**Kick-off: radio-controlled police robot**

Our client, a consumer toy brand, wants a police robot for children of four and up, made under contract and sold in supermarkets and toy shops. It is an upright figure that drives about the floor, with a radio handset that has two buttons. With those two a small child must be able to run it ahead and turn it round. Plan for 100,000 sets a year.

**Size.** The robot is 240 to 300 mm tall, at most 150 wide and 135 deep with its arms down. The handset's body is at most 85 x 65 x 35 mm. The set weighs no more than 700 g with cells.

**Play.**
- At least 0.25 m/s on a hard floor.
- It turns round inside a circle of 0.5 m.
- It climbs a 5 degree ramp and a 3 mm rug edge.
- It does not fall when it starts, or when let go on an 8 degree slope.
- Head and arms are posed by hand and stay where they are put, a level arm included.
- Eyes and chest flash, and it plays a tune.

**Power.** The robot runs at 6 V and about 2 W, for 4 hours on a set of alkaline cells that any shop sells.

**Surroundings.** Homes, with lint, hair and rough handling. A child will hold the wheels while it runs.

**Rules.** EN 71, EN 62115 and ASTM F963, and the 27 MHz band for toys. Cells may be reached only with a tool, and the fastener must stay with its cover.

**Price.** US$6.50 ex works for the set, without cells. The client will give up features before he gives up this figure.

Layout, processes and suppliers are open.

---

**A tall figure on a short base**

The height is wanted on the shelf, and the depth limit keeps the base short, so tipping is the first problem. I estimate the robot at 500 g and the handset at 95 g, with cells. The centre of mass comes out about 97 mm above the floor and 17 mm ahead of the driven axle.

The nose then lifts on a slope of atan(17/97) = 10 degrees, or at an acceleration of 9.81 x 17/97 = 1.7 m/s². Unchecked, the tyres could push with 2.8 N, which is 5.6 m/s². So the motor's voltage must ramp up. A ramp of 0.55 s gives 0.29/0.55 = 0.5 m/s² on average, and I estimate a peak of 0.8.

Behind the axle, the legs end in a step 33 mm back and 4 mm up. If the nose does lift, the robot rocks back 7 degrees and the step catches it.

**One motor, two buttons**

Two motors, one to a wheel, would steer both ways. They need a second gear train and a second bridge, and two buttons cannot use them fully. The price decides for one motor.

A plain castor would be cheaper still, but it swings as it likes. Instead the nose wheels sit on a fork that swivels between straight and 35 degrees. One wheel's hub rolls under a curved track on the chassis. Going forward it runs to the straight stop, and in reverse to the turning stop. The other nose wheel is loose on the pin and carries nothing, so it does not scrub.

The left drive wheel is fast on the axle. The right one has a ratchet in its rim, driven forward only by a springy pawl. Both wheels push going ahead. In reverse the right one, inside the turn, runs free. At 35 degrees the carrying wheel's axis meets the drive axle's line about 106 mm from the robot's middle, and the far toe sweeps a circle of about 0.35 m.

**What the wheels must give**

A 130-size motor gives 1 mN m at 4,500 rpm. Three spur stages, 10:30, 10:40 and 10:40, make 48:1. At 73% efficiency that is 35 mN m, of which I count on 34, at 94 rpm. On 32 mm tyres it is 0.16 m/s at full load, and about 0.29 m/s on a hard floor.

- The ramp asks 0.5 x 9.81 x sin 5° x 16 mm = 7 mN m.
- The rug edge asks far more. The drive wheels carry 3.7 N, and the lever over a 3 mm edge is √(16² − 13²) = 9.3 mm, so 34 mN m.
- The edge also needs a friction of 0.72. I count on 0.76 from a soft elastomer, which slips at 0.76 x 3.7 x 16 = 45 mN m.

The motor stalls at 63 mN m on the axle, so on a flat floor the tyres slip first. If a child holds a wheel, a 0.2 A resettable fuse on the board opens.

**Gears that need no bushes**

Case and cover are acetal, and the 3 mm steel axle runs directly in greased holes at the ends of two tubes. That saves two bushes. The gears alternate between acetal and nylon, so that no gear meshes with its own kind. Pinions are shifted out by a quarter module, which thickens the roots of their ten teeth. The two compound gears turn on trapped 2 mm pins. The case is closed against lint but has no seals.

The axle is cold headed from wire, with a collar that stops the last gear and a shoulder for the pawl. At this volume heading beats turning.

**Which cells, and where**

2 W at 6 V is 0.33 A, or 1.33 Ah in 4 hours. AAA cells hold about 1 Ah and fail. Four C cells at about 65 g would add some 170 g and take the set past 700 g. Four AA cells weigh 92 g and hold about 2 Ah.

They lie across the back of the legs, centred 71 mm up. In the chest, some 94 mm higher, they would raise the centre of mass by 92 x 94/500 = 17 mm. Two more AA cells lie across the back of the handset. Each door hooks in at its heel and closes with one screw, which a steel clip keeps in the door.

**Limbs that hold a pose**

Detents would add parts and fixed positions. I give each limb a hollow flanged peg, trapped between the torso's halves. An O-ring on the peg is squeezed by 0.25 mm in an inner rib. A level arm asks 17 g x 9.81 x 36 mm = 6 mN m, and I estimate at least 10 from the greased ring. Arms carry no wires and turn all round. The neck carries the eyes' leads, so two lugs stop it at 30 degrees each way.

**Shells**

At 100,000 a year moulds pay for every plastic piece but the whip's sleeve, which is cut from tube. The shells are ABS, mostly 2 mm thick, parted at the body's middle plane and drafted away from it. A stepped lip closes each joint, and screws enter from behind. The chest lens is tinted polycarbonate. A separate centre panel carries the emblem and covers the steering, so the leg shell needs no deep nose. The chassis is one moulding with both soles, the bridge between them and the steering's tongue.

**Electrics**

Battery plus runs through a 0.75 A resettable fuse and a slide switch at the heel, then up through a 16 mm opening in the hips to the receiver board. Combs keep the leads off the tyres. The board's four plugs all differ, so none fits the wrong socket. A 29 mm speaker sits behind a grille in the back. The aerial is a wire in five combs.

The handset has two tactile switches, a board and a whip of 1 mm spring wire, sleeved and tipped so that no bare end shows. Posts on its back shell take the thumb's push behind each switch.

**Assembly and service**

1. Build the drive unit with its wheels, and the nose wheels on their fork. Screw both to the chassis.
2. Screw the front of the legs, with its panel, to the chassis. Press in the motor's leads and close the back.
3. Screw the torso's back to the hips and plug in the leads, the eyes' once the head is in place. Press head and arms into its jaws, which hold them while the chest goes on.
4. Fit the robot's cells and door. Build the handset up from its front shell, close it, and test the pair.

The drive unit, boards, speaker and switch come out by their screws. The wheels are pressed on, so the drive unit is replaced whole. The cap's peak, the eyes with their lamps, the chest badge and the collar are glued.

**Check against the brief**

- Height 267 mm of 240 to 300, width 136 of 150, depth 121 of 135 over nose and switch knob: met.
- Handset 74 x 54 x 30 mm over the buttons, within 85 x 65 x 35: met.
- Mass 595 g of 700: met on estimate, to be weighed.
- Speed 0.29 m/s against 0.25: met on estimate at 6 V. Below about 6 x 0.25/0.29 = 5.2 V it is missed, so part-used cells need a faster motor or gearing, to be tested.
- Turning circle 0.35 m, or 0.40 with the outer arm held forward: inside the limit by geometry. The wheels will slip somewhat, so to be tested.
- Ramp: the torque is ample, 7 mN m against 34. To be tested, since a start on the ramp with both arms back lifts the nose onto the step. The voltage ramp must grow to some 0.55 x 0.8/(1.4 − 0.9) = 0.9 s.
- Rug edge: to be tested. Friction is barely enough, and the gear case's belly is only 3.2 mm above the floor. If either fails, the drive wheels must grow.
- Starting on the level: met on estimate, 0.8 against 1.7 m/s², or 1.4 with both arms back.
- 8 degree slope: to be tested. With both arms back the nose lifts at about 8 degrees and the step must catch it. Resting there it stands to atan(47/93) = 27 degrees, against 8 + 7 = 15.
- Poses: 10 against 6 mN m, to be tested as the grease ages.
- Lights and tune: lamps and speaker are drawn. The boards are still bare: the circuits for these, the radio, the voltage ramp and the motor's fuse must be designed.
- 6 V: met, 4 x 1.5 V. 2 W and 4 hours: met on estimate, 1.7 Ah of 2 at a mean 1.2 V a cell, to be tested.
- Cells behind a tool, screw kept in the door: met.
- Lint, hair and rough handling: not shown, to be tested. Hair may wind round the axle's ends.
- EN 71, EN 62115, ASTM F963 and the radio rules: to be tested, as is the range.
- US$6.50: not costed, so quotes are needed before moulds are ordered. One motor, one bridge and bearings moulded into the case serve it.

Some weak spots remain. The robot turns only one way, and only in reverse. The ratchet clicks as it does so. A long pull at full load may open the motor's fuse, whose 0.2 A rating must be checked against the motor's measured current.

design.py (build123d, millimetres) builds the pieces and their assembly, and ends with product, the parts list, where each made piece names the folder of its shop programs. Its other words: bodies: what moves as one, the first standing still; joins: how the copies of a body hold; joints: a tree, each at 0 in the pose drawn; holds_by: the pair that keeps a setting, or hand, or load; stops: copies that meet at the end of a range; couples: gears, screws, belts and cables; followers: pushed along until they touch; rolls: how it runs on the floor; cables: drawn only; order: each copy with the way it comes from, and how far; show: about six seconds of the product at work; along: threaded on before the wire is fixed; beside: lies by the product; bends: pressed aside as the other moves; yearly: how many are made in a year; spec: the ratings, loads, sizes and flows of such a product; drives: what moves each axis. Part 1 of 3:

FILE: design.py
"""Radio-controlled toy police robot with its two-button handset."""

import math
from bisect import bisect
from functools import cache, reduce
from itertools import accumulate

from build123d import *


# ---- All mouldings. The robot faces -y and its shells part at y = 0.
FRONT, BACK = -1, 1
SIDES = (-1, 1)
WALL, THIN = 2.0, 1.5
DRAFT, RIB_DRAFT, ROOF = 1.0, 0.6, 2.0  # level faces fall away from the parting by ROOF degrees
LIP, LIP_PLAY = 1.2, 0.15  # stepped joint of two half shells
COVE, THIN_COVE, ROOT = WALL / 2, THIN / 2, WALL / 4  # radii of the inside corners between walls, and at the roots of ribs and posts
GATE_ROOM = 0.6  # relief across from a gate, for the scar that it leaves
SHUT_OFF = 4  # lean of an edge along which the mould's halves shut on each other
RELIEF = 0.5  # depth of grooves and sunk panels
BOSS_D, PILOT_D, SCREW_HOLE, WELL_D, WELL_WALL, WELL_FLOOR = 5.6, 2.15, 2.8, 5.6, 1.3, 1.8  # for 2.6 tapping screws
SMALL_BOSS, SMALL_PILOT, SMALL_HOLE = 4.6, 1.65, 2.3  # for 2 mm tapping screws
LEAD_D, COMB_SLOT, COMB_PITCH, COMB_DEPTH, COMB_T = 1.1, 1, 2.5, 3, 1.2  # 28 AWG leads, and the combs that pinch them

# ---- Head. Rows: height, half width, depth to the front, depth to the back.
NECK_Z, NECK_D, NECK_TURN, HEAD_POSE = 204, 18, 30, -7
FACE = ((201, 12, 11, 11), (205, 20, 17.5, 17), (209, 24, 21.5, 21), (216, 27, 24.5, 24), (225, 29, 26.5, 26), (233, 30.5, 27.5, 27), (240, 31, 28, 27.5), (253, 31.2, 28.2, 27.7))
CROWN = ((243, 24, 21, 21), (247, 32.5, 29.5, 29), (252, 35.5, 32.5, 31), (257.5, 37.5, 35, 33), (260, 36.5, 35.5, 32), (262.5, 31.5, 33.5, 28), (264.5, 24, 27, 21), (266, 13, 15, 11), (266.6, 3, 3, 3))
EAR, EAR_X = ((216.5, 1, 1, 1), (218, 2.5, 2.5, 2.5), (222, 3.5, 3.5, 3.5), (226, 3, 3, 3), (228.5, 1, 1, 1)), 27
PEAK = ((239.5, 34.3, 40, 30), (240.7, 34.2, 39.9, 29.9), (243, 33, 30.5, 29.5), (246.5, 32.8, 29.9, 29.3))
HEAD_FULL = 0.62  # how square a section is: 0.55 is an ellipse
EYE_X, EYE_Y, EYE_Z, EYE_W, EYE_H, EYE_T, EYE_SLOPE = 13.8, -21.7, 224.3, 7, 11, 3.4, 20
EYE_GATE = 3.7  # from the eye's middle to the pin gate on its back
MOUTH_Z, MOUTH_W, MOUTH_SAG, MOUTH_GAP = 215, 8, 1.2, 1.3
CAP_BADGE = [(-10.5, 259), (-4, 259), (0, 260), (4, 259), (10.5, 259), (8, 254.5), (4, 253.5), (0, 251), (-4, 253.5), (-8, 254.5)]
CAP_SHIELD = [(-3, 258.3), (3, 258.3), (3, 255), (0, 252.5), (-3, 255)]
HEAD_SCREWS = [(0, 220, -12), (0, 254, -18)]  # x, z, and y of the boss's top

# ---- Torso
CHEST = ((146, 24, 15, 14), (151, 33, 22, 20), (157, 39, 27.5, 24), (164, 42.5, 30.5, 26), (171, 43, 32, 27), (182, 43, 31.5, 27), (192, 43, 28, 25.5), (199, 42, 22.5, 21.5), (203, 38, 17.5, 17.5), (205.5, 32, 11, 11), (206.5, 24, 3, 3))
BELLY = ((133, 27, 19, 18), (141, 31.5, 25, 21.5), (149, 33.5, 28, 23), (158, 34, 29, 22.5), (168, 32, 28.5, 21), (178, 27, 23, 17))
SKIRT = ((115, 32, 23, 22), (120, 38.5, 29, 28), (124.5, 42, 33, 31), (129, 40.5, 32, 30), (141, 31.5, 25, 22.5), (148, 24, 18, 16))
CHEST_FULL, BELLY_FULL, SKIRT_FULL = 0.8, 0.68, 0.78
HEM_Z, HEM_OPENING = 120, (36.3, 27.5, 26.6)  # the opening leaves a land on the hem's inner edge
YOKE = [(-19, NECK_Z), (19, NECK_Z), (36, 210), (36, 220), (-36, 220), (-36, 210)]  # the dip between the shoulders
BREAST_NOTCH = [(0, 167), (-21, 149), (21, 149)]
NECKLINE, COLLAR_Y, COLLAR_T, COLLAR_TOP = [(-17, 212), (-17, 200), (-12, 194), (-4, 191), (4, 191), (12, 194), (17, 200), (17, 212)], -19.5, 1.2, 202
COLLAR_LOBES = [(-9.3, 198.3, 11, 5.6, -28, 2.6), (9.3, 198.3, 11, 5.6, 28, 2.6), (0, 196.6, 9.6, 7.4, 90, 3.1)]  # x, z, length, width, lean, rise
COLLAR_PEGS, BADGE_PEGS, PEG_D, PEG_HOLE, PEG_L = [(-4, 194), (4, 194)], [(0, -3), (0, 3)], 2.4, 2.6, 2.5
BADGE, BADGE_Y, BADGE_Z = [(-5, 7.5), (-9, 2.5), (-5.5, -8), (5.5, -8), (9, 2.5), (5, 7.5)], -31.5, 153
FLAP, FLAP_BACK = [(-10, 146), (-13, 124), (-12, 92), (12, 92), (13, 124), (10, 146)], -30.2
FLAP_SIDE = [(14, 150), (27, 141.5), (34.5, 128), (38, 109.5), (31.5, 95), (14, 94.5)]
LENS = [(-25, 193), (-31.5, 190), (-34.3, 182.5), (-31.5, 176), (-25.5, 173.5), (-22, 168.5), (-17, 166.5), (-12.8, 168.5), (-12, 175), (-13.5, 183), (-18, 190)]
LENS_Y, LENS_SCREWS, LENS_LUG = -17, [(-7.5, 175), (-8.5, 183.5)], [(-15, 171.5), (-4, 171.5), (-5, 187), (-18, 187)]
BEZEL_W, BEZEL_H = 1.8, 0.7  # the rim round the lens
LABEL_SEAT = [(12, 170), (20, 163), (36, 185), (29.5, 191)]
VENT, VENT_SLOTS = [(11.8, 139.3), (15.5, 129), (30.5, 130), (23, 140)], 4
WAIST_X, WAIST_Z, WAIST_Y = 30, 126, -6
TORSO_SCREWS = [*[(s * x, z, y) for x, z, y in ((23, 196.5, -6), (31, 167.5, -12)) for s in SIDES], *[(s * WAIST_X, WAIST_Z, WAIST_Y) for s in SIDES]]
HIP_SCREWS, HIP_Y, HIP_SOCKET = [(s * 18.5, WAIST_Z) for s in SIDES], 9, 1.2  # these fix the torso's back to the legs before the limbs go in
SPEAKER_D, SPEAKER_H, SPEAKER_Y, SPEAKER_Z, SPEAKER_SEAT = 29, 6.5, 23, 176, 4
CLAMP_REACH, CLAMP_W, CLAMP_PAD, CLAMP_PRELOAD = 20.5, 14, 1, 0.3
CLAMP_Y, CLAMP_SCREWS = SPEAKER_Y - SPEAKER_H - CLAMP_PAD + CLAMP_PRELOAD, [(s * CLAMP_REACH, SPEAKER_Z) for s in SIDES]
AERIAL_Y, AERIAL_COMBS = 14.5, [(-27.5, 182, 0), (-19, 143, 0), (0, 137, 90), (19, 143, 0), (27.5, 182, 0)]  # x, z, turn
WAIST_COVE = (0, 22, 142)  # a point on the fold between belly and skirt, which takes a radius at the back
RIB_ROOTS = [(0, 21, 196), (0, 19.5, 198.5), (37.5, 15.5, 181)]  # a point on each root of the back's ring ribs that takes a radius
GRILLE = ((5, 6), (10, 12))  # radius and number of holes in each ring
RX_W, RX_H, RX_Y, RX_Z, BOARD_T = 50, 44, 9.5, 163, 1.2  # receiver board
RX_HOLES, RX_HOLE_D, RX_LAMP = [(-20.5, -3), (20.5, -3)], 3, (-20, 16.5)
RX_SOCKETS = {"power": (-6.5, -17.5), "motor": (6.5, -18), "speaker": (19, 18), "eyes": (7, 18)}
RX_PLUGS = {"power": ("XH", 2), "motor": ("PH", 2), "speaker": ("ZH", 2), "eyes": ("ZH", 4)}  # series and ways: no two are alike, so no lead goes in another's place
JST = {"XH": (2.5, 2.45, 5.75, 7, 9.8), "PH": (2, 1.95, 4.5, 6, 8), "ZH": (1.5, 1.5, 3.5, 4.5, 5.6)}  # pitch, last pin to the header's end, depth, height, and height with the plug
RX_AERIAL, LAMP_PITCH = (-9, 19), 2.54

# ---- Arms, and the peg that shoulders and neck share. Depths run inward from the torso's outer face
SHOULDER_X, SHOULDER_Z, SHOULDER_D, LEFT_POSE = 43, 181, 10, 5
PIVOT_L, PIVOT_WALL, PIVOT_PLAY, FLANGE = 10, 2.5, 0.3, 2
LUG_AT, LUG_REACH, LUG_W, LUG_T, STOP_RIB = 4.15, 15.5, 10, 2.3, (8, 10.4)  # the neck's two lugs, and the x of the ribs that stop them. The arms turn all round
RING_AT, RING_CORD, RING_SQUEEZE = 6.8, 1.5, 0.25  # the greased O-ring that holds a pose by friction
RING_RIB, RING_RIB_EDGE, JAW = 1.8, 3, 3  # the rib that squeezes it; the back's jaws reach past the parting
UPPER_ARM, UPPER_ARM_SIDE = [(43.8, 201), (43.8, 170), (45, 146), (60, 146), (62, 178), (59.5, 201)], [(-5, 198.5), (5, 196), (13, 188.5), (13.5, 176), (10, 152), (-5, 150.5)]
ARM_BAND, ARM_BAND_SIDE = [(43.3, 203), (43.3, 149), (52, 178), (53, 203)], [(-5, 200.5), (6, 198), (14.5, 190), (15, 176), (12.7, 160), (-5, 159.5)]
BAND_ROOM_Z = 169  # the band is hollow above this, and solid where it tapers out
ARM_FIN, ARM_FIN_SIDE = [(53, 189), (53, 154), (60.5, 154), (68, 176.5), (66.5, 189)], [(-5, 187), (3, 185.5), (9, 178), (6, 157), (-5, 155)]
FOREARM = ((92.5, 3, 3, 3), (94, 6.5, 8, 6), (98, 9, 12, 9), (106, 10.5, 15, 10.5), (116, 10.6, 16, 11), (124, 10, 14, 10.5), (130, 8.5, 9.5, 9), (136, 9.6, 11.5, 10), (143, 10, 12.5, 11), (150, 8.5, 8.5, 8.5), (159, 5, 5, 5))
FOREARM_X, FOREARM_FULL, ARM_GROOVES = 54.7, 0.66, (99, 103, 107, 136, 139.5)
ARM_SCREWS = [(53, SHOULDER_Z, 0), (FOREARM_X, 114, 0)]

# ---- Legs, centre panel and chassis
SOLE_Z, FLOOR_Z, THIGH_Z, HIP_Z = 9, 4, 98, 120.5
LEGS = ((3, 54, 23.5, 33), (30, 53.5, 23.5, 31), (42, 51.5, 23.5, 29), (57, 48.5, 23.5, 27), (78, 45, 23.5, 25), (90, 43.5, 23, 24), (106, 40, 22, 23))
HIPS = ((88, 34, 17, 17), (99, 39, 21.5, 21.5), (107, 39, 21.5, 21.5), (114, 36.5, 19.5, 19.5), (126, 32.5, 16, 16))
FOOT = ((3, 28.5, 57, 46), (12, 28.5, 57, 46), (20, 26.5, 54.5, 45), (27, 23, 49, 42), (32, 19.5, 42.5, 37), (35.5, 15, 34, 30), (38, 7, 20, 18))
LEG_FULL, FOOT_FULL, FOOT_X, STRAP, STRAP_Y = 0.68, 0.78, 32, 1.2, -33
SHIN, SHIN_Y = [(8, 104), (8, 25), (47.5, 25), (38, 104)], -27.5
KNEE, KNEE_SIDE = [(12, 86), (12, 56), (36, 56), (35.5, 86)], [(15, 84), (27, 79.5), (32.5, 72.5), (32.5, 70), (27, 64), (15, 60)]
PANEL_Y, PANEL_WALL = -25, 1.6
PANEL_CHAMFER = 0.5  # on the back edge, to clear the radius in the legs' channel
PANEL = [(-27.5, 119), (-25, THIGH_Z), (-19.5, THIGH_Z), (-21, 30), (-21, SOLE_Z + 0.3), (21, SOLE_Z + 0.3), (21, 30), (19.5, THIGH_Z), (25, THIGH_Z), (27.5, 119)]
PANEL_BED = [(-29, 119.6), (-26.5, 95), (-26.5, 0), (26.5, 0), (26.5, 95), (29, 119.6)]
PANEL_SIDE = [(20, 125), (30, 125), (30, 94), (35, 32.5), (31, 30.5), (31, 2), (20, 2)]
NOSE, NOSE_SIDE, NOSE_DRAFT = [(-17, 38), (-17.8, 2), (17.8, 2), (17, 38)], [(20, 33), (34, 32), (61, 24.3), (61, 11.5), (20, SOLE_Z + 0.5)], 7
SHIELD, SHIELD_DEPTH = [(-17, 92), (-17, 72), (-11, 57), (0, 50.5), (11, 57), (17, 72), (17, 92)], 0.3  # seat for the emblem's label
PANEL_SCREWS, PANEL_PEGS = [(0, 42), (0, 60)], [(-10, 110), (10, 110)]
PACK_W, PACK_Y, PACK_TOP = 70, 41, 117  # battery pack on the back of the legs
HEEL_Y, HEEL_Z = 58, 32  # the step under it, which covers the gearbox between the heels and catches the robot when it rocks back
LEG_SCREWS = [*[(s * 19, 108.4, -11) for s in SIDES], *[(s * 41.5, 47, -6) for s in SIDES]]
CHASSIS_SCREWS = [*[(s * 16.5, PANEL_Y + 4.8) for s in SIDES], *[(s * 24, HEEL_Y - 4.8) for s in SIDES]]
# A point on each further corner that takes a radius: behind the panel's channel, at the ankle and beside the battery pack, then at the roots of posts and waist tabs
LEG_COVES = {FRONT: [(23, -25.5, 50), (22, -25.5, 86), (23.5, -50, 21), (51, -8.5, 34)], BACK: [(35, 20, 68), (34.5, 39, 32)]}
LEG_ROOTS = {FRONT: [(19, -23, 111), (26, -2, 120.5)], BACK: [(42, 16.5, 42.5), (25, 2, 120.5)]}
CHASSIS_PILOT, LEAD_OPENING = 7.2, 16
FIN_X, FIN_Y, NIB_X, NIB_Y, NIB_Z = 14, 31, 18, -29.3, 120.5  # the skirt's hem bears on these when the torso is pushed back or forward
SOLE_RIBS, SOLE_RIB_H = [(FOOT_X, -55, 0), (FOOT_X + 21, -42, 90), (FOOT_X + 27, -8, 90), (FOOT_X + 27, 8, 90), (FOOT_X + 15, 41, 0)], 2.5  # x, y, turn: they locate the shoes on the soles, and the heel's stands beside the tyre
BAY_Z, SWITCH_X, SWITCH_Y, SWITCH_Z, SWITCH_PITCH, SWITCH_TRAVEL = 71, -16, HEEL_Y - 6, 23, 19, 3
FUSE_D, FUSE_PITCH, FUSE_LEG = 10.4, 5.1, 10
MOTOR_COMBS, POWER_COMBS = [(-12, 52), (4, 92)], [(-18, 58, 3), (-6, 94, 2)]  # x, z, and number of leads

# ---- Battery bays for AA cells (IEC R6, 14.5 x 50.5 at most)
CELL_D, CELL_L, CELL_PITCH, BAY_DEPTH, BAY_END, BAY_WALL = 14.3, 50.3, 15, 14.7, 28.5, 1.4
CELL_Y, HOOK_X, DOOR_SCREW, DOOR_W, DOOR_HEEL = -7.35, 14, 5.8, 61, 5
DOOR_GATE_W = 6  # the recess is relieved over this width, across from the door's gate
HOOK_W, HOOK_L, HOOK_T, HOOK_PLAY, DOOR_BOSS, HEAD_SEAT = 8, 2.2, 1.6, 0.2, 1.8, 0.3
CAPTIVE_L, CAPTIVE_SHANK, KEEPER_D, KEEPER_OUT, KEEPER_T, KEEPER_GROOVE = 13, 7.1, 1.9, 4.5, 0.5, 0.54  # E-clip DIN 6799 1.9; the plain shank is so long that the thread backs right out with the door shut
KEEPER_WELL = HEAD_SEAT + CAPTIVE_SHANK + KEEPER_GROOVE + 0.4
STRIP, CONTACT_W, CONTACT_H, DIMPLE_D, DIMPLE_H, TAG_W, TAG_FOLD, TAG_PLAY = 0.4, 11, 14.6, 2.4, 0.7, 2.4, 2.4, 0.1
TAG_NECK = BAY_WALL + TAG_PLAY - STRIP
TAG_L = TAG_NECK + math.pi / 2 * 1.5 * STRIP + TAG_FOLD
END_CONTACT, BRIDGE_CONTACT = (CONTACT_W, [0]), (CONTACT_W + CELL_PITCH, [-CELL_PITCH / 2, CELL_PITCH / 2])  # width, and where the dimples lie
DIE_PILOT, DIE_PILOT_D = (0, 4.8), 1.6
SPRING_D, SPRING_WIRE, SPRING_FREE = 4.7, 0.4, 10
SPRING_L = 2 * (BAY_END - STRIP) - DIMPLE_H - CELL_L

# ---- Drive: three spur stages, 48:1. Both wheels push forward; in reverse the one at -x slips on its ratchet, inside the turn
MODULE, SHIFT, BACKLASH, FACE_W, PINION_W = 0.5, 0.25, 0.04, 3, 3.8
PINION_TEETH, FIRST_TEETH, WHEEL_TEETH = 10, 30, 40
AXLE, AXLE_D, AXLE_CHAMFER, PIN_D, PIN_L, PRESS, RUN = (25, 16), 3, 0.3, 2, 16, 0.06, 0.15
FIRST_X, SECOND_X, THIRD_X, CASE_DEPTH, TUBE_X, TUBE_D = 2.2, 5.7, 9.2, 15.5, 30.8, 7
MOTOR_D, MOTOR_FLAT, MOTOR_L, TAG_Y = 20, 15, 25, 7
WHEEL_D, RIM_D, WHEEL_W, TRACK, HUB_X, TREADS = 32, 26, 10, 76, 31, 20
RIM_AT, SPOKES, RIM_RIBS, IDLE_HUB, SADDLE_X = (TRACK - WHEEL_W) / 2 - HUB_X, 5, 10, 9.3, 27.5
COLLAR_D, COLLAR_L, WHEEL_SEAT_D, WHEEL_SEAT_L, STUB_D = 4.5, 1.2, 2.5, 10, 2  # the axle's steps
COLLAR_X = CASE_DEPTH - 0.3 - COLLAR_L
RATCHET_TEETH, RATCHET_R, RATCHET_DEPTH = 30, 11.4, 0.6
PAWL_X, PAWL_HUB, PAWL_W, PAWL_T, PAWL_L, PAWL_LEAN, PAWL_PRELOAD = HUB_X + IDLE_HUB + 0.2, 4.5, 2.2, 0.8, 12, 45, 0.2
MOTOR_POSTS, GEAR_PLAY = [(-7, 1), (5, 5)], 0.2
GATES, GATE_R, PINION_GATE_R, GATE_DIMPLE_D, GATE_DIMPLE = 3, 4.2, 1.5, 2, 0.4  # each gear is filled through a ring of pin gates in its face
CASE_SCREWS, CASE_LUGS, LUG_END = [(AXLE[0] - 23, 10), (AXLE[0] - 8, 43)], [(AXLE[0] - 36.6, 19), (AXLE[0] + 16, 11.7)], 3.2  # y, z


def meshed(centre, teeth, angle):
    """The centre (y, z) of a pinion that meshes with a wheel of so many teeth, in that direction from it."""
    distance = MODULE * (teeth + PINION_TEETH) / 2 + 0.05
    return centre[0] + distance * math.cos(math.radians(angle)), centre[1] + distance * math.sin(math.radians(angle))


SECOND_WAY, FIRST_WAY, MOTOR_WAY = 130, 192, 90
SECOND = meshed(AXLE, WHEEL_TEETH, SECOND_WAY)
FIRST = meshed(SECOND, WHEEL_TEETH, FIRST_WAY)
MOTOR = meshed(FIRST, FIRST_TEETH, MOTOR_WAY)

# ---- Steering. The nose wheels' pin is held at -x by a one-legged fork. At +x the wheel's hub rolls under a track of the chassis,
# and so runs to the straight stop going forward and to the turning stop in reverse
CASTOR_Y, CASTOR_D, CASTOR_W, CASTOR_PIN_D, CASTOR_PLAY = -43, 18, 5.8, 3, 0.5
KINGPIN_X, TRAIL, STEER = 9.4, 2, 35
SWIVEL, CASTOR_Z = (-KINGPIN_X, CASTOR_Y - TRAIL), CASTOR_D / 2
FORK_W, FORK_Z, POST_D, POST_PILOT, SWIVEL_PLAY, TONGUE_Z, TONGUE_T = 5.2, 12, 4.2, 1.8, 0.2, 20.7, 1.8
ROLLER_D, TRACK_IN, TRACK_OUT, TRACK_STOP = 5, 18.8, 21, 1.5  # radii of the track about the swivel
ARCH_Y = -35
TONGUE = [(-10, -34), (-13, -42), (-12.8, -46), (-11.5, -49), (-4, -59), (8, -59), (12.4, -50), (12.4, -39.5), (10, -34)]
PIN_HEAD_D, PIN_HEAD_T, PIN_HEAD_X, PIN_STUB = 4.6, 0.8, KINGPIN_X + FORK_W / 2 + 0.1, 10

# ---- Handset, in its own frame. It hangs beside the robot, where the display carton carries it.
HANDSET_AT, HANDSET_TURN = (98, -19, 46), -59
HANDSET_W, HANDSET_H, HANDSET_FRONT, HANDSET_EDGE, HANDSET_BACK, HANDSET_BAY_Z = 74, 54, -11, 9, 17, 25
HANDSET_SCREWS = [(s * x, z, -4) for s in SIDES for x, z in ((16, 46.5), (20, 14))]
BUTTONS, BUTTON_L, BUTTON_W = [(-24, 30, 90), (24, 30, 0)], 19, 8.5  # x, z, turn
KEY_TRAVEL, BUTTON_PLAY = 0.25, 0.4  # a button moves freely by its play before it meets its switch
LABEL_Z, LABEL_L, LABEL_W = 9.5, 44, 9
TX_Y, TX_LAMP, TX_HOLES, TX_HOLE_D, TACT_H = -3.2, (0, 43), [(-11, 22.5), (11, 35.5)], 2.5, 3.1  # transmitter board
TX_OUTLINE = [(-33, 19), (-13, 19), (-13, 13), (13, 13), (13, 19), (33, 19), (33, 39.5), (7, 39.5), (7, 47), (-7, 47), (-7, 39.5), (-33, 39.5)]
TX_AERIAL, TX_SOCKET, TX_SOCKET_H, TX_PLUG_OUT, TX_POSTS = (-17, 37), (0, 16.6), 3.7, 2, [(s * 23, 29) for s in SIDES]  # the posts bear a thumb's push
WHIP_X, WHIP_Z, WHIP_WIRE, WHIP_EYE, WHIP_HOOK, SLEEVE_D, SLEEVE_Z, WHIP_L, TIP_L, TIP_D, TIP_BELLY, TIP_CAP = -28, 45.5, 1, 2, 2.5, 3.6, 51, 136, 21, 8, 7, 3.5
SLEEVE_BORE, SLEEVE_L = WHIP_WIRE + 0.1, WHIP_Z + WHIP_L - SLEEVE_Z


# ==== Forms that the pieces are built from

def tan(degrees):
    return math.tan(math.radians(degrees))


def plane(axis, at):
    """The sketch plane across an axis: (y, z) across X, (x, z) across Y, (x, y) across Z."""
    return {"X": Plane.YZ.offset(at), "Y": Plane.XZ.offset(-at), "Z": Plane.XY.offset(at)}[axis]


def rect(u, v, width, height):
    return [(u + a * width / 2, v + b * height / 2) for a, b in ((-1, -1), (1, -1), (1, 1), (-1, 1))]


def span(u0, u1, v0, v1):
    return [(u0, v0), (u1, v0), (u1, v1), (u0, v1)]


def flipped(points, side):
    return [(side * u, v) for u, v in points]


def inset(points, by):
    """A polygon with all its sides moved inward."""
    ring = [Vector(*p) for p in points]
    turn = math.copysign(1, sum(a.cross(b).Z for a, b in zip(ring, ring[1:] + ring[:1])))
    moved = []
    for a, b, c in zip(ring[-1:] + ring[:-1], ring, ring[1:] + ring[:1]):
        m, n = (Vector(0, 0, turn).cross(e).normalized() for e in (b - a, c - b))
        corner = b + (m + n) * (by / (1 + m.dot(n)))
        moved.append((corner.X, corner.Y))
    return moved


def outline(points, radius=0):
    face = Face(Wire.make_polygon(points))
    return (face.fillet_2d(radius, face.vertices()) if radius else face).outer_wire()


def between(near, far, a, b, axis="Y"):
    """The ruled solid from one outline at a to another at b."""
    return Solid.make_loft([plane(axis, a) * near, plane(axis, b) * far], ruled=True)


def prism(points, a, b, draft=DRAFT, radius=0, axis="Y"):
    """A polygon drawn from a to b. It narrows by the draft, or widens if that is negative."""
    return between(outline(points, radius), outline(inset(points, abs(b - a) * tan(draft)), radius), a, b, axis)


def cone(at, a, b, d, draft=0, axis="Y"):
    """A round post of diameter d at a, drawn to b. It narrows by the draft, or widens if that is negative."""
    start, end = (plane(axis, s).from_local_coords(at) for s in (a, b))
    base, length = Plane(start, z_dir=end - start), abs(b - a)
    return Solid.make_cone(d / 2, d / 2 - length * tan(draft), length, base) if draft else Solid.make_cylinder(d / 2, length, base)


def oval(at, width, height):
    return Pos(*at) * Wire([Edge.make_ellipse(width / 2, height / 2)])


def roof(z, way, slope=ROOF):
    """All that lies above (way 1) or below (way -1) a level face that is drafted from the parting both ways."""
    return prism([(0, z), (80, z - way * 80 * tan(slope)), (80, z + way * 60), (-80, z + way * 60), (-80, z - way * 80 * tan(slope))], -90, 90, 0, axis="X")


def half_space(side, y=0):
    return prism(span(-200, 200, -100, 400), y, y + side * 150, 0)


def under(z):
    return prism(rect(0, 0, 300, 300), z, z - 60, 0, axis="Z")


def arch(row, side, full, x=0, past=0):
    """One half of a level section. full: 0.55 is an ellipse, 1 nearly square. It leans in from the parting, and may run on past it."""
    z, width, depth = row[0], row[1], row[2 if side == FRONT else 3]
    lean = min(full * depth * tan(1.5), 0.1 * width)
    a, b, c, d = Vector(width, 0), Vector(width - lean, full * depth), Vector(full * width, depth), Vector(0, depth)
    ab, bc, cd = (p + (p - q) * past for p, q in ((a, b), (b, c), (c, d)))
    abc, bcd = (p + (p - q) * past for p, q in ((ab, bc), (bc, cd)))
    poles = [abc + (abc - bcd) * past, bcd, cd]
    return Edge.make_bspline([(x + s * p.X, side * p.Y, z) for s in (1, -1) for p in poles[::s]], [0, 0, 0, 0, 0.5, 0.5, 1, 1, 1, 1], 3)


def traced(rows, steps=24):
    """Many rows on smooth curves that pass through the given ones and never overshoot them."""
    runs = [math.hypot(b[0] - a[0], max(abs(v - u) for u, v in zip(a[1:], b[1:]))) for a, b in zip(rows, rows[1:])]
    rates = [[(v - u) / h for u, v in zip(a, b)] for a, b, h in zip(rows, rows[1:], runs)]
    slopes = [rates[0], *([2 * p * q / (p + q) if p * q > 0 else 0 for p, q in zip(a, b)] for a, b in zip(rates, rates[1:])), rates[-1]]
    fine = [[(1 + 2 * t) * (1 - t) ** 2 * a + t * (1 - t) ** 2 * h * p + t * t * (3 - 2 * t) * b + t * t * (t - 1) * h * q for a, b, p, q in zip(rows[k], rows[k + 1], slopes[k], slopes[k + 1])]
            for k, h in enumerate(runs) for t in (i / steps for i in range(steps))]
    return [*fine, list(rows[-1])]


def sampled(keys, rows, key):
    k = min(max(bisect(keys, key), 1), len(keys) - 1)
    t = (key - keys[k - 1]) / (keys[k] - keys[k - 1])
    return [a + (b - a) * t for a, b in zip(rows[k - 1], rows[k])]


@cache
def levels(rows, wall, count=18):
    """Evenly spaced rows of the surface that lies a wall's thickness inside the given rows (outside, if negative)."""
    fine = traced(rows)
    if wall:
        heights, low, high = [r[0] for r in fine], rows[0][0] + max(wall, 0), rows[-1][0] - max(wall, 0)
        turns = [math.pi * k / 60 for k in range(61)]
        moved = []
        for z in (low + (high - low) * (1 - math.cos(math.pi * k / 150)) / 2 for k in range(151)):
            near = [(sampled(heights, fine, min(max(z + wall * math.cos(t), heights[0]), heights[-1])), wall * math.sin(t)) for t in turns]
            moved.append([z, *(max((min if wall > 0 else max)(r[i] - by for r, by in near), 1) for i in (1, 2, 3))])
        fine = moved
    run = [0, *accumulate(math.hypot(b[0] - a[0], max(abs(v - u) for u, v in zip(a[1:], b[1:]))) for a, b in zip(fine, fine[1:]))]
    return [sampled(run, fine, run[-1] * k / (count - 1)) for k in range(count)]


@cache
def body(rows, side, wall=0, full=0.6, x=0):
    """The front or back half of a smooth body, lofted through its rows. It reaches a little past the parting."""
    arches = [arch(row, side, full, x, 0.06) for row in levels(rows, wall)]
    return Solid.make_loft([Wire([a, Edge.make_line(a @ 1, a @ 0)]) for a in arches])


def section(row, full, x=0):
    return Wire([arch(row, FRONT, full, x), arch(row, BACK, full, x)])


def slab(front_view, side_view, side, wall=0, draft=DRAFT, edge=0, start=-1, cove=0):
    """A faceted body: its front view (x, z), drafted from the depth start, cut to its side view (depth, z), with rounded edges. cove: their least radius."""
    deep = max(d for d, _ in side_view) + 1
    solid = (prism(inset(front_view, wall + min(start, 0) * tan(draft)), side * start, side * deep, draft)
             & prism([(side * d, z) for d, z in inset(side_view, wall)], -90, 90, 0, axis="X")).solid()
    if (radius := max(edge - wall, cove)) > 0.25:
        solid = solid.fillet(radius, [e for e in solid.edges() if side * e.center().Y > start + 0.1])
    return solid


def rounded(solid, way, radius):
    """A body with the edges rounded on its face that lies farthest that way."""
    return solid.solid().fillet(radius, solid.faces().sort_by(Axis((0, 0, 0), way))[-1].edges())


def foot(solid, post, axis, at):
    """The edges of a body in which a post stands on it, at that place along the axis."""
    base = post.faces().filter_by_position(axis, at - 0.01, at + 0.01)[0].outer_wire()
    return [e for e in solid.edges().filter_by_position(axis, at - 0.01, at + 0.01) if all(base.distance_to(e @ t) < 0.01 for t in (0, 0.5, 1))]


def corners(solid, points):
    """The edges of a symmetric body that pass nearest these points, on its left and its right."""
    edges = solid.edges()
    return list({edges.sort_by_distance((s * x, y, z))[0] for x, y, z in points for s in SIDES})


def joined(*solids):
    return reduce(lambda a, b: a.fuse(b), solids)


def rim(solid):
    """The faces in which a body meets the parting plane."""
    return solid.faces().filter_by(Plane.XZ).filter_by_position(Axis.Y, -0.01, 0.01)


def rooted(room, posts):
    """The room of a back half less these round posts, each with a radius where it stands on the curved wall."""
    room = room.cut(*posts).solid()
    return room.fillet(ROOT, [e for f in room.faces().filter_by(GeomType.CONE) for e in f.edges().filter_by(GeomType.BSPLINE) if e.length > BOSS_D * 3 and e.center().Y > LIP + WALL])


def half_shell(skin, side, inside=(), posts=()):
    """A half shell: the skin less its room, with a lip on the front half and a rebate in the back. inside: bosses and ribs that stand on the wall; posts: those with a radius at the root."""
    outer, room = skin(side, 0) - half_space(-side), skin(side, WALL)
    step = rim(skin(side, (WALL - side * LIP_PLAY) / 2) - half_space(-side))
    if side == BACK:
        room = room.fuse(*[Solid.extrude(f.moved(Pos(Y=-1)), (0, 1 + LIP + LIP_PLAY, 0)) for f in step])
        room = rooted(room, posts) if posts else room
        return outer - (room.cut(*inside) if inside else room)
    shell = outer - room
    lip = [Solid.extrude(f, (0, LIP, 0)) for f in (Compound(step) & Compound(rim(shell))).faces()]
    return (outer - room.cut(*inside) if inside else shell).fuse(*lip)


def notch(cutter, side):
    """Half of a hole that lies in the parting. It runs straight out through the lip."""
    half = cutter - half_space(-side)
    return half.fuse(*[Solid.extrude(f, (0, -side * (LIP + 1), 0)) for f in rim(half)])


def pilot(at, top, bottom, axis="Y", d=PILOT_D):
    """The drafted hole in which a tapping screw forms its thread."""
    return cone(at, top, bottom, d, RIB_DRAFT, axis)


def boss(at, top, root):
    """A cored boss, from its top to where it meets a wall."""
    return cone(at, top, root, BOSS_D, -RIB_DRAFT) - pilot(at, top, root)


def bosses(screws):
    return [boss((x, z), y, -45) for x, z, y in screws]


def well_walls(screws, thick=WELL_WALL, to=45):
    """The tubes down which the screws go from behind."""
    return [cone((x, z), y + WELL_FLOOR * (1 - thick / WELL_WALL), to, WELL_D + 2 * thick, -RIB_DRAFT) for x, z, y in screws]


def well_ends(screws):
    """The ends of those tubes, where they reach across the parting."""
    return well_walls([s for s in screws if s[2] < 0], to=LIP)


def wells(screws, hole=SCREW_HOLE):
    return [joined(cone((x, z), y + WELL_FLOOR, 45, WELL_D, -RIB_DRAFT), cone((x, z), y - 1, y + 3, hole)) for x, z, y in screws]


def sunk(points, rows, full, depth=RELIEF, x=0, y=-5, radius=0):
    """The cutter for a panel or groove that is sunk evenly into the front of a smooth body."""
    return prism(points, y, -45, 0, radius) - body(rows, FRONT, depth, full, x)


def comb(at, top, root, leads=1, turn=0):
    """A slotted rib that stands along y. Leads are pressed into its slots."""
    way = math.copysign(1, root - top)
    slots = [prism(rect((k - (leads - 1) / 2) * COMB_PITCH, 0, COMB_SLOT, 3 * COMB_T), top + way * COMB_DEPTH, top - way, -RIB_DRAFT) for k in range(leads)]
    return Pos(at[0], 0, at[1]) * Rot(Y=turn) * prism(rect(0, 0, (leads + 1) * COMB_PITCH - COMB_SLOT, COMB_T), top, root, -RIB_DRAFT).cut(*slots)


# ==== The peg joint of shoulders and neck

def neck_seat():
    return Location(Plane((0, 0, NECK_Z), x_dir=(1, 0, 0), z_dir=(0, 0, -1)))


def shoulder_seat(side):
    return Location(Plane((side * SHOULDER_X, 0, SHOULDER_Z), x_dir=(0, 0, -1), z_dir=(-side, 0, 0)))


def peg(d):
    """A peg along z, still without its bore: journal, flange, seat for the friction ring, and a bead that keeps the ring on."""
    r = d / 2
    with BuildPart() as part:
        with BuildSketch(Plane.XZ):
            Polygon((0, -0.9), (r, -0.9), (r, 2.5), (r + FLANGE, 2.9), (r + FLANGE, 5.2), (r, 5.5), (r, 7.6), (r + 0.7, 8), (r + 0.7, 8.9), (r - 0.2, PIVOT_L - 0.2), (0, PIVOT_L), align=None)
        revolve(axis=Axis.Z)
    return part.part


def peg_bore(d):
    return cone((0, 0), -4, PIVOT_L + 1, d - 2 * PIVOT_WALL, axis="Z")


def journal(d):
    """The hole that a peg turns in: through the wall, and through the rib that squeezes its ring."""
    return [cone((0, 0), -1.5, 3, d + PIVOT_PLAY, axis="Z"), cone((0, 0), RING_AT - 1.5, RING_AT + 1.5, d + 2 * (RING_CORD - RING_SQUEEZE), axis="Z")]


def pivots():
    return [(neck_seat(), NECK_D), *[(shoulder_seat(side), SHOULDER_D) for side in SIDES]]


def journals():
    return [seat * hole for seat, d in pivots() for hole in journal(d)]


def jaws():
    """Two flared fingers at each ring. They hold the limb in the torso's back while the chest goes on."""
    fingers = []
    for seat, d in pivots():
        r, edge, ahead = d / 2 + RING_CORD - RING_SQUEEZE, d / 2 + RING_CORD + RING_RIB_EDGE, -seat.y_axis.direction.Y
        finger = [(r, 0), (r, 1.2), (r + 0.9, JAW), (edge - 0.1, JAW), (edge, 0)]
        fingers += [seat * prism([(s * u, ahead * v) for u, v in finger], RING_AT - RING_RIB / 2, RING_AT + RING_RIB / 2, 0, axis="Z") for s in SIDES]
    return fingers


# ==== Head

@cache
def head_skin(side, wall):
    face = body(FACE, side, wall, HEAD_FULL) - roof(NECK_Z + 0.1 + wall, -1)
    return joined(face, body(CROWN, side, wall, HEAD_FULL))


def head_half(side, inside):
    with BuildPart() as part:
        add(half_shell(head_skin, side, inside))
        add([body(EAR, side, 0, 0.55, s * EAR_X).cut(half_space(-side), body(FACE, side, 0.6, HEAD_FULL)) for s in SIDES])
        add(neck_seat() * peg(NECK_D) - half_space(-side))
        add(prism(rect(0, NECK_Z - LUG_AT, 2 * LUG_REACH, LUG_T), 0, side * LUG_W / 2))
        add(notch(neck_seat() * peg_bore(NECK_D), side), mode=Mode.SUBTRACT)
    return part.part


def eye_seats(grow=0, y=EYE_Y):
    return [between(*[oval((s * EYE_X, EYE_Z), EYE_W + 2 * g, EYE_H + 2 * g) for g in (grow + 0.05, grow + 0.2)], y, y - 8) for s in SIDES]


def make_head_front():
    with BuildPart() as part:
        add(head_half(FRONT, [*bosses(HEAD_SCREWS), *eye_seats(1.2, EYE_Y + THIN)]))
        for emblem, height in ((CAP_BADGE, 1), (CAP_SHIELD, 1.8)):
            add((prism(emblem, -25, -40, 0) & body(CROWN, FRONT, -height, HEAD_FULL)) - body(CROWN, FRONT, 0.6, HEAD_FULL))
        add([*eye_seats(), *[cone((s * EYE_X, EYE_Z), EYE_Y - 1, EYE_Y + 4, 4.1) for s in SIDES]], mode=Mode.SUBTRACT)
        add([cone((s * EYE_X, EYE_Z + s * EYE_GATE), EYE_Y, EYE_Y + GATE_ROOM, GATE_DIMPLE_D, 20) for s in SIDES], mode=Mode.SUBTRACT)
        with BuildSketch(plane("Y", -18)):
            with BuildLine():
                smile = ThreePointArc((-MOUTH_W / 2, MOUTH_Z), (0, MOUTH_Z - MOUTH_SAG), (MOUTH_W / 2, MOUTH_Z))
            SlotArc(smile, MOUTH_GAP)
        extrude(amount=12, mode=Mode.SUBTRACT)
    return part.part


def make_head_back():
    with BuildPart() as part:
        add(head_half(BACK, well_walls(HEAD_SCREWS)))
        add(well_ends(HEAD_SCREWS))
        add(wells(HEAD_SCREWS), mode=Mode.SUBTRACT)
    return part.part


def make_cap_peak():
    """The cap's band and peak: a ring that slides up over the face to the crown."""
    low, high = PEAK[0][0], PEAK[-1][0]
    opening = [(low - 1, 31.1, 28.1, 27.6), (high - 1.2, 31.25, 28.25, 27.75), (high + 0.3, 32.4, 29.4, 28.9)]
    with BuildPart() as part:
        add(Solid.make_loft([section(row, HEAD_FULL) for row in PEAK], ruled=True))
        add(Solid.make_loft([section(row, HEAD_FULL) for row in opening], ruled=True), mode=Mode.SUBTRACT)
    return part.part


def make_eye():
    """An oval bezel round a 3 mm lamp, sloped to follow the cheek."""
    with BuildPart() as part:
        add(between(oval((0, 0), EYE_W, EYE_H), oval((0, 0), EYE_W - 0.2, EYE_H - 0.2), 0, 2 * EYE_T, "Z"))
        split(bisect_by=Plane.XY.offset(EYE_T).rotated((0, EYE_SLOPE, 0)), keep=Keep.BOTTOM)
        fillet(part.faces().filter_by(GeomType.PLANE).sort_by(Axis.Z)[-1].edges(), 0.8)
        Cylinder(1.53, 4 * EYE_T, mode=Mode.SUBTRACT)
    return part.part


# ==== Torso

def under_hem():
    drop = tan(1.5)
    return prism([(FLAP_BACK, HEM_Z - FLAP_BACK * drop), (0, HEM_Z), (40, HEM_Z + 40 * drop), (40, 80), (FLAP_BACK, 80)], -60, 60, 0, axis="X")


def hem_opening(side):
    edge = arch((HEM_Z - 4, *HEM_OPENING), side, SKIRT_FULL, past=0.06)
    return Solid.extrude(Face(Wire([edge, Edge.make_line(edge @ 1, edge @ 0)])), (0, 0, 7))


@cache
def torso_skin(side, wall):
    chest = body(CHEST, side, wall, CHEST_FULL) - prism(inset(YOKE, -wall + 6 * tan(ROOF)), -side * 6, side * 34, -ROOF, 0)
    forms = [body(BELLY, side, wall, BELLY_FULL), body(SKIRT, side, wall, SKIRT_FULL)]
    if side == FRONT:
        chest = chest.cut(prism(inset(BREAST_NOTCH, -0.3 * wall), -27 + wall, -36, -25), prism(inset(NECKLINE, -wall), COLLAR_Y + wall, -36, -2, 3 + wall))
        forms.append(prism(inset([(x, z + BADGE_Z) for x, z in BADGE], wall - 2), -21, BADGE_Y + wall, 7, 3 - wall))
        forms.append(slab(FLAP, FLAP_SIDE, FRONT, wall, 1.5, 1, 18))
    skin = joined(chest, *forms)
    return joined(skin, hem_opening(side)) if wall == WALL else skin - under_hem()


def torso_ribs(side):
    """The ribs that squeeze the friction rings, and those that stop the neck's lugs."""
    start, edge = -JAW - LIP_PLAY if side == FRONT else 0, RING_CORD + RING_RIB_EDGE
    lug_face = [(x, x * tan(NECK_TURN) + LUG_W / 2 / math.cos(math.radians(NECK_TURN)) + 0.02) for x in STOP_RIB]
    stop = [*lug_face, (STOP_RIB[1] + 0.25, 30), (STOP_RIB[0] - 0.25, 30)]
    ribs = [prism(rect(0, NECK_Z - RING_AT, NECK_D + 2 * edge, RING_RIB), start, side * 30, -RIB_DRAFT)]
    for s in SIDES:
        ribs.append(prism(rect(s * (SHOULDER_X - RING_AT), SHOULDER_Z, RING_RIB, SHOULDER_D + 2 * edge), start, side * 34, -RIB_DRAFT))
        ribs.append(prism([(s * x, side * y) for x, y in stop], NECK_Z - RING_AT, NECK_Z, 0, axis="Z"))
    return ribs


def lens_form(by, a, b):
    """The lens's outline, moved in by so much, and drafted toward the front."""
    near, far = (Wire([Edge.make_spline(inset(LENS, by + abs(y - LENS_Y) * tan(DRAFT)), periodic=True, parameters=list(range(len(LENS) + 1)))]) for y in (a, b))
    return between(near, far, a, b)


def vent_slots(side):
    """Sound slots across a skirt panel."""
    top_in, low_in, low_out, top_out = (Vector(side * x, z) for x, z in inset(VENT, 1))
    slots = []
    for k in range(VENT_SLOTS):
        ends = [(k * 2 + e) / (2 * VENT_SLOTS - 1) for e in (0, 1)]
        slot = [*[top_in + (low_in - top_in) * t for t in ends], *[top_out + (low_out - top_out) * t for t in ends[::-1]]]
        slots.append(prism([(p.X, p.Y) for p in slot], -16, -40, 0))
    return slots


def make_torso_front():
    inside = [*torso_ribs(FRONT), *bosses(TORSO_SCREWS), *[boss(at, LENS_Y - THIN, -40) for at in LENS_SCREWS]]
    with BuildPart() as part:
        add(half_shell(torso_skin, FRONT, inside))
        add([notch(hole, FRONT) for hole in journals()], mode=Mode.SUBTRACT)
        add((lens_form(-BEZEL_W, LENS_Y, -40) & body(CHEST, FRONT, -BEZEL_H, CHEST_FULL)) - body(CHEST, FRONT, 0.6, CHEST_FULL))
        add(lens_form(-0.15, LENS_Y, -40), mode=Mode.SUBTRACT)
        add([sunk(LABEL_SEAT, CHEST, CHEST_FULL, 0.4, radius=1), *[sunk(flipped(VENT, s), SKIRT, SKIRT_FULL) for s in SIDES]], mode=Mode.SUBTRACT)
        add([slot for s in SIDES for slot in vent_slots(s)], mode=Mode.SUBTRACT)
        add([cone(at, COLLAR_Y - 1, COLLAR_Y + 3, PEG_HOLE) for at in COLLAR_PEGS], mode=Mode.SUBTRACT)
        add([cone((x, BADGE_Z + z), BADGE_Y - 1, BADGE_Y + 3, PEG_HOLE) for x, z in BADGE_PEGS], mode=Mode.SUBTRACT)
    return part.part


def torso_back_screws():
    """The waist screws also pass through the two tabs on the legs."""
    return [(x, z, WALL if z == WAIST_Z else y) for x, z, y in TORSO_SCREWS]


def make_torso_back():
    speaker = (0, SPEAKER_Z)
    mouth = SPEAKER_Y - SPEAKER_SEAT
    seat = cone(speaker, mouth, 32, SPEAKER_D + 2.9, -DRAFT).cut(cone(speaker, SPEAKER_Y, mouth - 1, SPEAKER_D + 0.2, -DRAFT), cone(speaker, SPEAKER_Y - 1, 33, SPEAKER_D - 2, DRAFT))
    posts = [*[boss(at, CLAMP_Y, 32) for at in CLAMP_SCREWS], *[boss((x, RX_Z + z), RX_Y, 32) for x, z in RX_HOLES], *[boss(at, HIP_Y, 34) for at in HIP_SCREWS]]
    tubes = well_walls(torso_back_screws())
    combs = [comb((x, z), AERIAL_Y + LEAD_D / 2 - COMB_DEPTH, 32, 1, turn) for x, z, turn in AERIAL_COMBS]
    with BuildPart() as part:
        add(half_shell(torso_skin, BACK, [*torso_ribs(BACK), *tubes[-2:], *combs], [*tubes[:-2], seat, *posts]))
        add(well_ends(torso_back_screws()))
        add([*journals(), *wells(torso_back_screws())], mode=Mode.SUBTRACT)
        add(jaws())
        fillet(corners(part.part, RIB_ROOTS), ROOT)
        fillet(corners(part.part, [WAIST_COVE]), COVE)
        with BuildSketch(plane("Y", SPEAKER_Y)):  # speaker grille
            with Locations(speaker):
                Circle(1)
                for radius, count in GRILLE:
                    with PolarLocations(radius, count):
                        Circle(1)
        extrude(amount=-8, mode=Mode.SUBTRACT)
    return part.part


def make_chest_lens():
    """A tinted cup that is screwed in behind the chest."""
    with BuildPart() as part:
        add(lens_form(0, LENS_Y, -40) & body(CHEST, FRONT, 0.6, CHEST_FULL))
        add(prism(LENS_LUG, LENS_Y, LENS_Y - THIN, 0, 2.5))
        add(rounded(lens_form(1.3, LENS_Y + 1, -40) & body(CHEST, FRONT, WALL, CHEST_FULL), (0, -1, 0), THIN_COVE), mode=Mode.SUBTRACT)
        add([cone(at, LENS_Y + 1, LENS_Y - 3, SCREW_HOLE) for at in LENS_SCREWS], mode=Mode.SUBTRACT)
    return part.part


def make_chest_badge():
    with BuildPart() as part:
        add(prism(BADGE, 0, -THIN, 10, 1.5))
        with Locations(plane("Y", -THIN)):
            Torus(4.6, 0.7)
        with Locations(plane("Y", -THIN)):
            Cone(3, 1.6, 1, align=(Align.CENTER, Align.CENTER, Align.MIN))
        add([cone(at, 0, PEG_L, PEG_D) for at in BADGE_PEGS])
    return part.part


def collar_lobe(lobe, wall):
    x, z, length, width, lean, rise = lobe
    with BuildPart() as part:
        with BuildSketch(plane("Y", COLLAR_Y)):
            with Locations((x, z)):
                SlotOverall(length - 2 * wall, width - 2 * wall, rotation=lean)
        extrude(amount=COLLAR_T + rise - wall)
        fillet(part.faces().sort_by(Axis.Y)[0].edges(), rise - wall - 0.2)
    return part.part


def make_collar():
    """Shirt collar and tie knot, which fill the neckline. They are cored from behind."""
    plate = [(x, min(z, COLLAR_TOP)) for x, z in inset(NECKLINE, 0.3)]
    with BuildPart() as part:
        add(prism(plate, COLLAR_Y, COLLAR_Y - COLLAR_T, 0, 0.8))
        for lobe in COLLAR_LOBES:
            add(collar_lobe(lobe, 0))
        add([collar_lobe(lobe, THIN) for lobe in COLLAR_LOBES], mode=Mode.SUBTRACT)
        add([cone(at, COLLAR_Y, COLLAR_Y + PEG_L, PEG_D) for at in COLLAR_PEGS])
    return part.part


def make_speaker_clamp():
    """A bridge, screwed down at both ends, whose pad presses on the speaker's magnet."""
    end = [(CLAMP_REACH - 5, CLAMP_W / 2), (CLAMP_REACH + 4, 3.5), (CLAMP_REACH + 4, -3.5), (CLAMP_REACH - 5, -CLAMP_W / 2)]
    with BuildPart() as part:
        with BuildSketch() as plate:
            Polygon(*end[::-1], *flipped(end, -1), align=None)
            fillet(plate.vertices(), 2)
            with Locations(*[(s * CLAMP_REACH, 0) for s in SIDES]):
                Circle(SCREW_HOLE / 2, mode=Mode.SUBTRACT)
        extrude(amount=THIN)
        add(cone((0, 0), 0, -CLAMP_PAD, 8, 5, "Z"))
    return part.part


# ==== Arms: the left one is at +x

@cache
def arm_skin(side, wall):
    band = slab(ARM_BAND, ARM_BAND_SIDE, side, wall, edge=0.6)
    return joined(body(FOREARM, side, wall, FOREARM_FULL, FOREARM_X), slab(UPPER_ARM, UPPER_ARM_SIDE, side, wall, edge=1.5), slab(ARM_FIN, ARM_FIN_SIDE, side, wall, 4, 1),
                  band - roof(BAND_ROOM_Z, -1) if wall == WALL else band)


def arm_half(side, inside):
    with BuildPart() as part:
        add(half_shell(arm_skin, side, inside))
        add(shoulder_seat(1) * peg(SHOULDER_D) - half_space(-side))
        add(notch(shoulder_seat(1) * peg_bore(SHOULDER_D), side), mode=Mode.SUBTRACT)
    return part.part


@cache
def make_left_arm_front():
    with BuildPart() as part:
        add(arm_half(FRONT, bosses(ARM_SCREWS)))
        add([sunk(rect(FOREARM_X, z, 30, 1), FOREARM, FOREARM_FULL, x=FOREARM_X) for z in ARM_GROOVES], mode=Mode.SUBTRACT)
    return part.part


@cache
def make_left_arm_back():
    with BuildPart() as part:
        add(arm_half(BACK, well_walls(ARM_SCREWS)))
        add(wells(ARM_SCREWS), mode=Mode.SUBTRACT)
    return part.part


def make_right_arm_front():
    return mirror(make_left_arm_front(), Plane.YZ)


def make_right_arm_back():
    return mirror(make_left_arm_back(), Plane.YZ)


# ==== Battery bay, about its middle on the door's seat; it opens toward +y

def cell_rows(cells):
    """Each cell's height, and the way along x that its plus points."""
    return [((k - (cells - 1) / 2) * CELL_PITCH, (-1) ** k) for k in range(cells)]


def contact_rows(cells):
    """Each contact's end of the bay, height and width: the two end contacts, then the bridges."""
    rows = cell_rows(cells)
    return [(-1, rows[0][0], CONTACT_W), (-1, rows[-1][0], CONTACT_W), *[(way, z + CELL_PITCH / 2, CONTACT_W + CELL_PITCH) for z, way in rows[:-1]]]


def door_heel(cells):
    return -cells * CELL_PITCH / 2 - DOOR_HEEL


def door_outline(cells):
    h, w = cells * CELL_PITCH / 2, DOOR_W / 2
    return [(-w, door_heel(cells)), (w, door_heel(cells)), (w, h + 2), (4.6, h + 2), (4.6, h + 10), (-4.6, h + 10), (-4.6, h + 2), (-w, h + 2)]


def door_screw(cells):
    return 0, cells * CELL_PITCH / 2 + DOOR_SCREW

def bay_box(cells, by=0):
    """The bay's outside, with the ledge under the door and the boss for its screw."""
    box = prism(rect(0, 0, 2 * (BAY_END + THIN - by), cells * CELL_PITCH + 2 * (BAY_WALL - by)), -BAY_DEPTH - BAY_WALL + by, 0, -RIB_DRAFT)
    tray = joined(box, prism(inset(door_outline(cells), by - 1.5), 0.9, by - THIN, 0, 1))
    return joined(tray if by else tray.fillet(THIN_COVE, foot(tray, box - half_space(BACK, -THIN), Axis.Y, -THIN)),
                  cone(door_screw(cells), 0, by - KEEPER_WELL - THIN, 10 - 2 * by, DRAFT), cone(door_screw(cells), 0, by - CAPTIVE_L - 2.2, BOSS_D + 0.4 - 2 * by, DRAFT))


def hook_windows(cells):
    edge = door_heel(cells)
    return [prism(span(s * HOOK_X - 4.3, s * HOOK_X + 4.3, edge - 2.6, edge + 3.3), 0, -3, 0) for s in SIDES]


def bay_room(cells):
    """All that is cut from it: the door's recess, the cell troughs, the contacts' slots and the screw's hole."""
    lips = BAY_END - 1.6
    room = prism(rect(0, 0, 2 * lips - 0.3, cells * CELL_PITCH - 0.1), -BAY_DEPTH, 1, -RIB_DRAFT)
    room = room.fillet(THIN_COVE, room.edges().filter_by(Axis.X).group_by(Axis.Y)[0])
    ribs = [prism(rect(0, z + CELL_PITCH / 2, 36, 1.8), -BAY_DEPTH - 1, -BAY_DEPTH + 3, 4) & room for z, _ in cell_rows(cells)[:-1]]
    room = room.cut(*ribs).solid()
    room = room.fillet(ROOT, [e for rib in ribs for e in foot(room, rib, Axis.Y, -BAY_DEPTH)])
    gate_room = prism(rect(DOOR_W / 2, 0, 2 * (0.2 + GATE_ROOM), DOOR_GATE_W), 0, 4, 0, GATE_ROOM)
    cuts = [room, prism(inset(door_outline(cells), -0.2), 0, 4, 0, 1.5), gate_room, cone(door_screw(cells), 1, -DOOR_BOSS, 8),
            cone(door_screw(cells), 0, -KEEPER_WELL, KEEPER_OUT + 2.2, DRAFT), pilot(door_screw(cells), 1 - KEEPER_WELL, -CAPTIVE_L - 1)]
    for end, z, width in contact_rows(cells):
        for inner, half in ((BAY_END - STRIP - 0.06, width / 2 - 0.08), (lips - 1, width / 2 - 1.4)):
            cuts.append(prism(flipped(span(inner, BAY_END, z - half, z + half), end), -BAY_DEPTH, 1, -RIB_DRAFT))
        cuts.append(prism(flipped(span(BAY_END - 1, BAY_END, z - 1.6, z + 1.6), end), -BAY_DEPTH, -BAY_DEPTH - 3, 0))
    return [joined(*cuts), *hook_windows(cells)]


def over_hooks(cells, depth):
    """The play between the door's hooks and the wall that they reach under."""
    return [prism(rect(s * HOOK_X, door_heel(cells) - HOOK_L / 2, HOOK_W, HOOK_L), 1, -depth, 0) for s in SIDES]


def door(cells):
    edge = door_heel(cells)
    with BuildPart() as part:
        add(prism(door_outline(cells), 0, WALL, 3, 1.5))
        add([prism(rect(s * HOOK_X, edge, HOOK_W, 2 * HOOK_L), 0, -HOOK_T, 0) for s in SIDES])
        add(over_hooks(cells, HOOK_PLAY), mode=Mode.SUBTRACT)
        add(cone(door_screw(cells), 0, -DOOR_BOSS, 7.7, 3))
        add([cone(door_screw(cells), -HEAD_SEAT, 3, 5.3), cone(door_screw(cells), 0, -3, SCREW_HOLE)], mode=Mode.SUBTRACT)
        add([prism(rect(0, -edge - 12 - 2.5 * k, 16, 1.2), WALL - RELIEF, 3, 0) for k in range(3)], mode=Mode.SUBTRACT)  # thumb grip
    return part.part


def make_battery_door():
    return door(4)


def make_handset_door():
    return door(2)


def contact_outline(width, tag):
    """A contact's outline about the cells' axis, with a tag of that length."""
    low = -BAY_DEPTH - CELL_Y
    high, w = low + CONTACT_H, width / 2 - 0.25
    edge = [(TAG_W / 2, low - tag), (TAG_W / 2, low), (w - 0.5, low), (w, low + 0.8), (w, high - 0.5), (w - 0.5, high)]
    return [*edge, *flipped(edge, -1)[::-1]]


def contact(width, dimples, folded=True):
    """Its tag goes through the bay's floor and is folded over behind it."""
    neck = -BAY_DEPTH - CELL_Y - TAG_NECK
    with BuildPart() as part:
        with BuildSketch():
            Polygon(*contact_outline(width, TAG_NECK if folded else TAG_L), align=None)
            with Locations(DIE_PILOT):
                Circle(DIE_PILOT_D / 2, mode=Mode.SUBTRACT)
        extrude(amount=STRIP)
        add([cone((x, 0), STRIP, STRIP + DIMPLE_H, DIMPLE_D + 2 * DIMPLE_H, 45, "Z") for x in dimples])
        add([cone((x, 0), 0, DIMPLE_H, DIMPLE_D + 2 * DIMPLE_H, 45, "Z") for x in dimples], mode=Mode.SUBTRACT)
        if folded:
            with BuildSketch(Plane.YZ):
                with Locations((neck, 2 * STRIP)):
                    Circle(2 * STRIP)
                    Circle(STRIP, mode=Mode.SUBTRACT)
                    Rectangle(2 * STRIP, 2 * STRIP, align=Align.MAX, mode=Mode.INTERSECT)
                with Locations((neck - 2 * STRIP, 2 * STRIP)):
                    Rectangle(STRIP, TAG_FOLD, align=Align.MIN)
            extrude(amount=TAG_W / 2, both=True)
    return part.part


def make_end_contact():
    return contact(*END_CONTACT)


def make_bridge_contact():
    return contact(*BRIDGE_CONTACT)


def make_contact_spring():
    with BuildPart() as part:
        with BuildSketch():
            Circle(SPRING_D / 2)
            Circle(SPRING_D / 2 - SPRING_WIRE, mode=Mode.SUBTRACT)
        extrude(amount=SPRING_L)
    return part.part


# ==== Legs

def feet(side, wall):
    """Both shoes, each with the step of its strap behind the toe cap."""
    boot = body(FOOT, side, wall - STRAP, FOOT_FULL, FOOT_X)
    if side == FRONT:
        boot = joined(boot - half_space(FRONT, STRAP_Y + wall), body(FOOT, side, wall, FOOT_FULL, FOOT_X) - half_space(BACK, STRAP_Y + wall))
    return [boot.mirror(Plane.YZ), boot]


def panel_pocket(wall):
    """The channel that the centre panel lies in, with a radius along both sides of its floor."""
    pocket = prism(inset([(x, z if z > 20 else -5) for x, z in PANEL], -0.25 - wall), PANEL_Y + wall, -65, -RIB_DRAFT)
    return pocket if wall else pocket.fillet(COVE, pocket.faces().sort_by(Axis.Y)[-1].edges().filter_by_position(Axis.Z, 0, THIGH_Z - 1))


def roofed(solid, z, slope, side, cove):
    """A half body cut off under a roof, with that edge rounded if it is a room."""
    solid = (solid - roof(z, 1, slope)).solid()
    top = solid.faces().filter_by(lambda f: f.normal_at().Z > 0.9).sort_by(SortBy.AREA)[-1]
    return solid.fillet(cove, [e for e in top.edges() if side * e.center().Y > 1]) if cove else solid


@cache
def leg_skin(side, wall):
    legs, cove = [body(LEGS, side, wall, LEG_FULL)], COVE * (wall == WALL)
    if side == FRONT:
        legs += [slab(flipped(SHIN, s), [(0, 110), (-SHIN_Y, 110), (-SHIN_Y, 15), (0, 15)], side, wall, 13, 2.5, 8, 1.2 * cove) for s in SIDES]
        knees = [slab(flipped(KNEE, s), KNEE_SIDE, side, wall, 3, 0.8, 20) for s in SIDES]
        bed = prism(inset(PANEL_BED, wall), -4, PANEL_Y + wall)
        middle = [bed.fillet(cove, [e for e in bed.edges() if e.center().Y < -5]) if cove else bed, *knees]
    else:
        pack_side = [(-5, 130), (PACK_Y, 130), (PACK_Y, HEEL_Z + 1), (HEEL_Y, HEEL_Z - 1), (HEEL_Y, -10), (-5, -10)]
        middle = [slab(span(-PACK_W / 2, PACK_W / 2, 0, PACK_TOP), pack_side, side, wall, edge=2.5, start=4, cove=cove)]
    hips = roofed(body(HIPS, side, wall, LEG_FULL), HIP_Z - wall, ROOF, side, cove)
    skin = joined(*[roofed(leg, THIGH_Z + 2 - wall, 5, side, cove) for leg in legs], hips, *middle)
    skin = joined(skin, *feet(side, wall))
    return (skin - panel_pocket(wall) if side == FRONT else skin) - under(SOLE_Z - (wall == WALL))


def waist_screws():
    return [(s * WAIST_X, WAIST_Z) for s in SIDES]


def chassis_screws(side):
    return [at for at in CHASSIS_SCREWS if at[1] * side > 0]


def chassis_pilots(side):
    return [pilot(at, SOLE_Z - 1, SOLE_Z + CHASSIS_PILOT, "Z") for at in chassis_screws(side)]
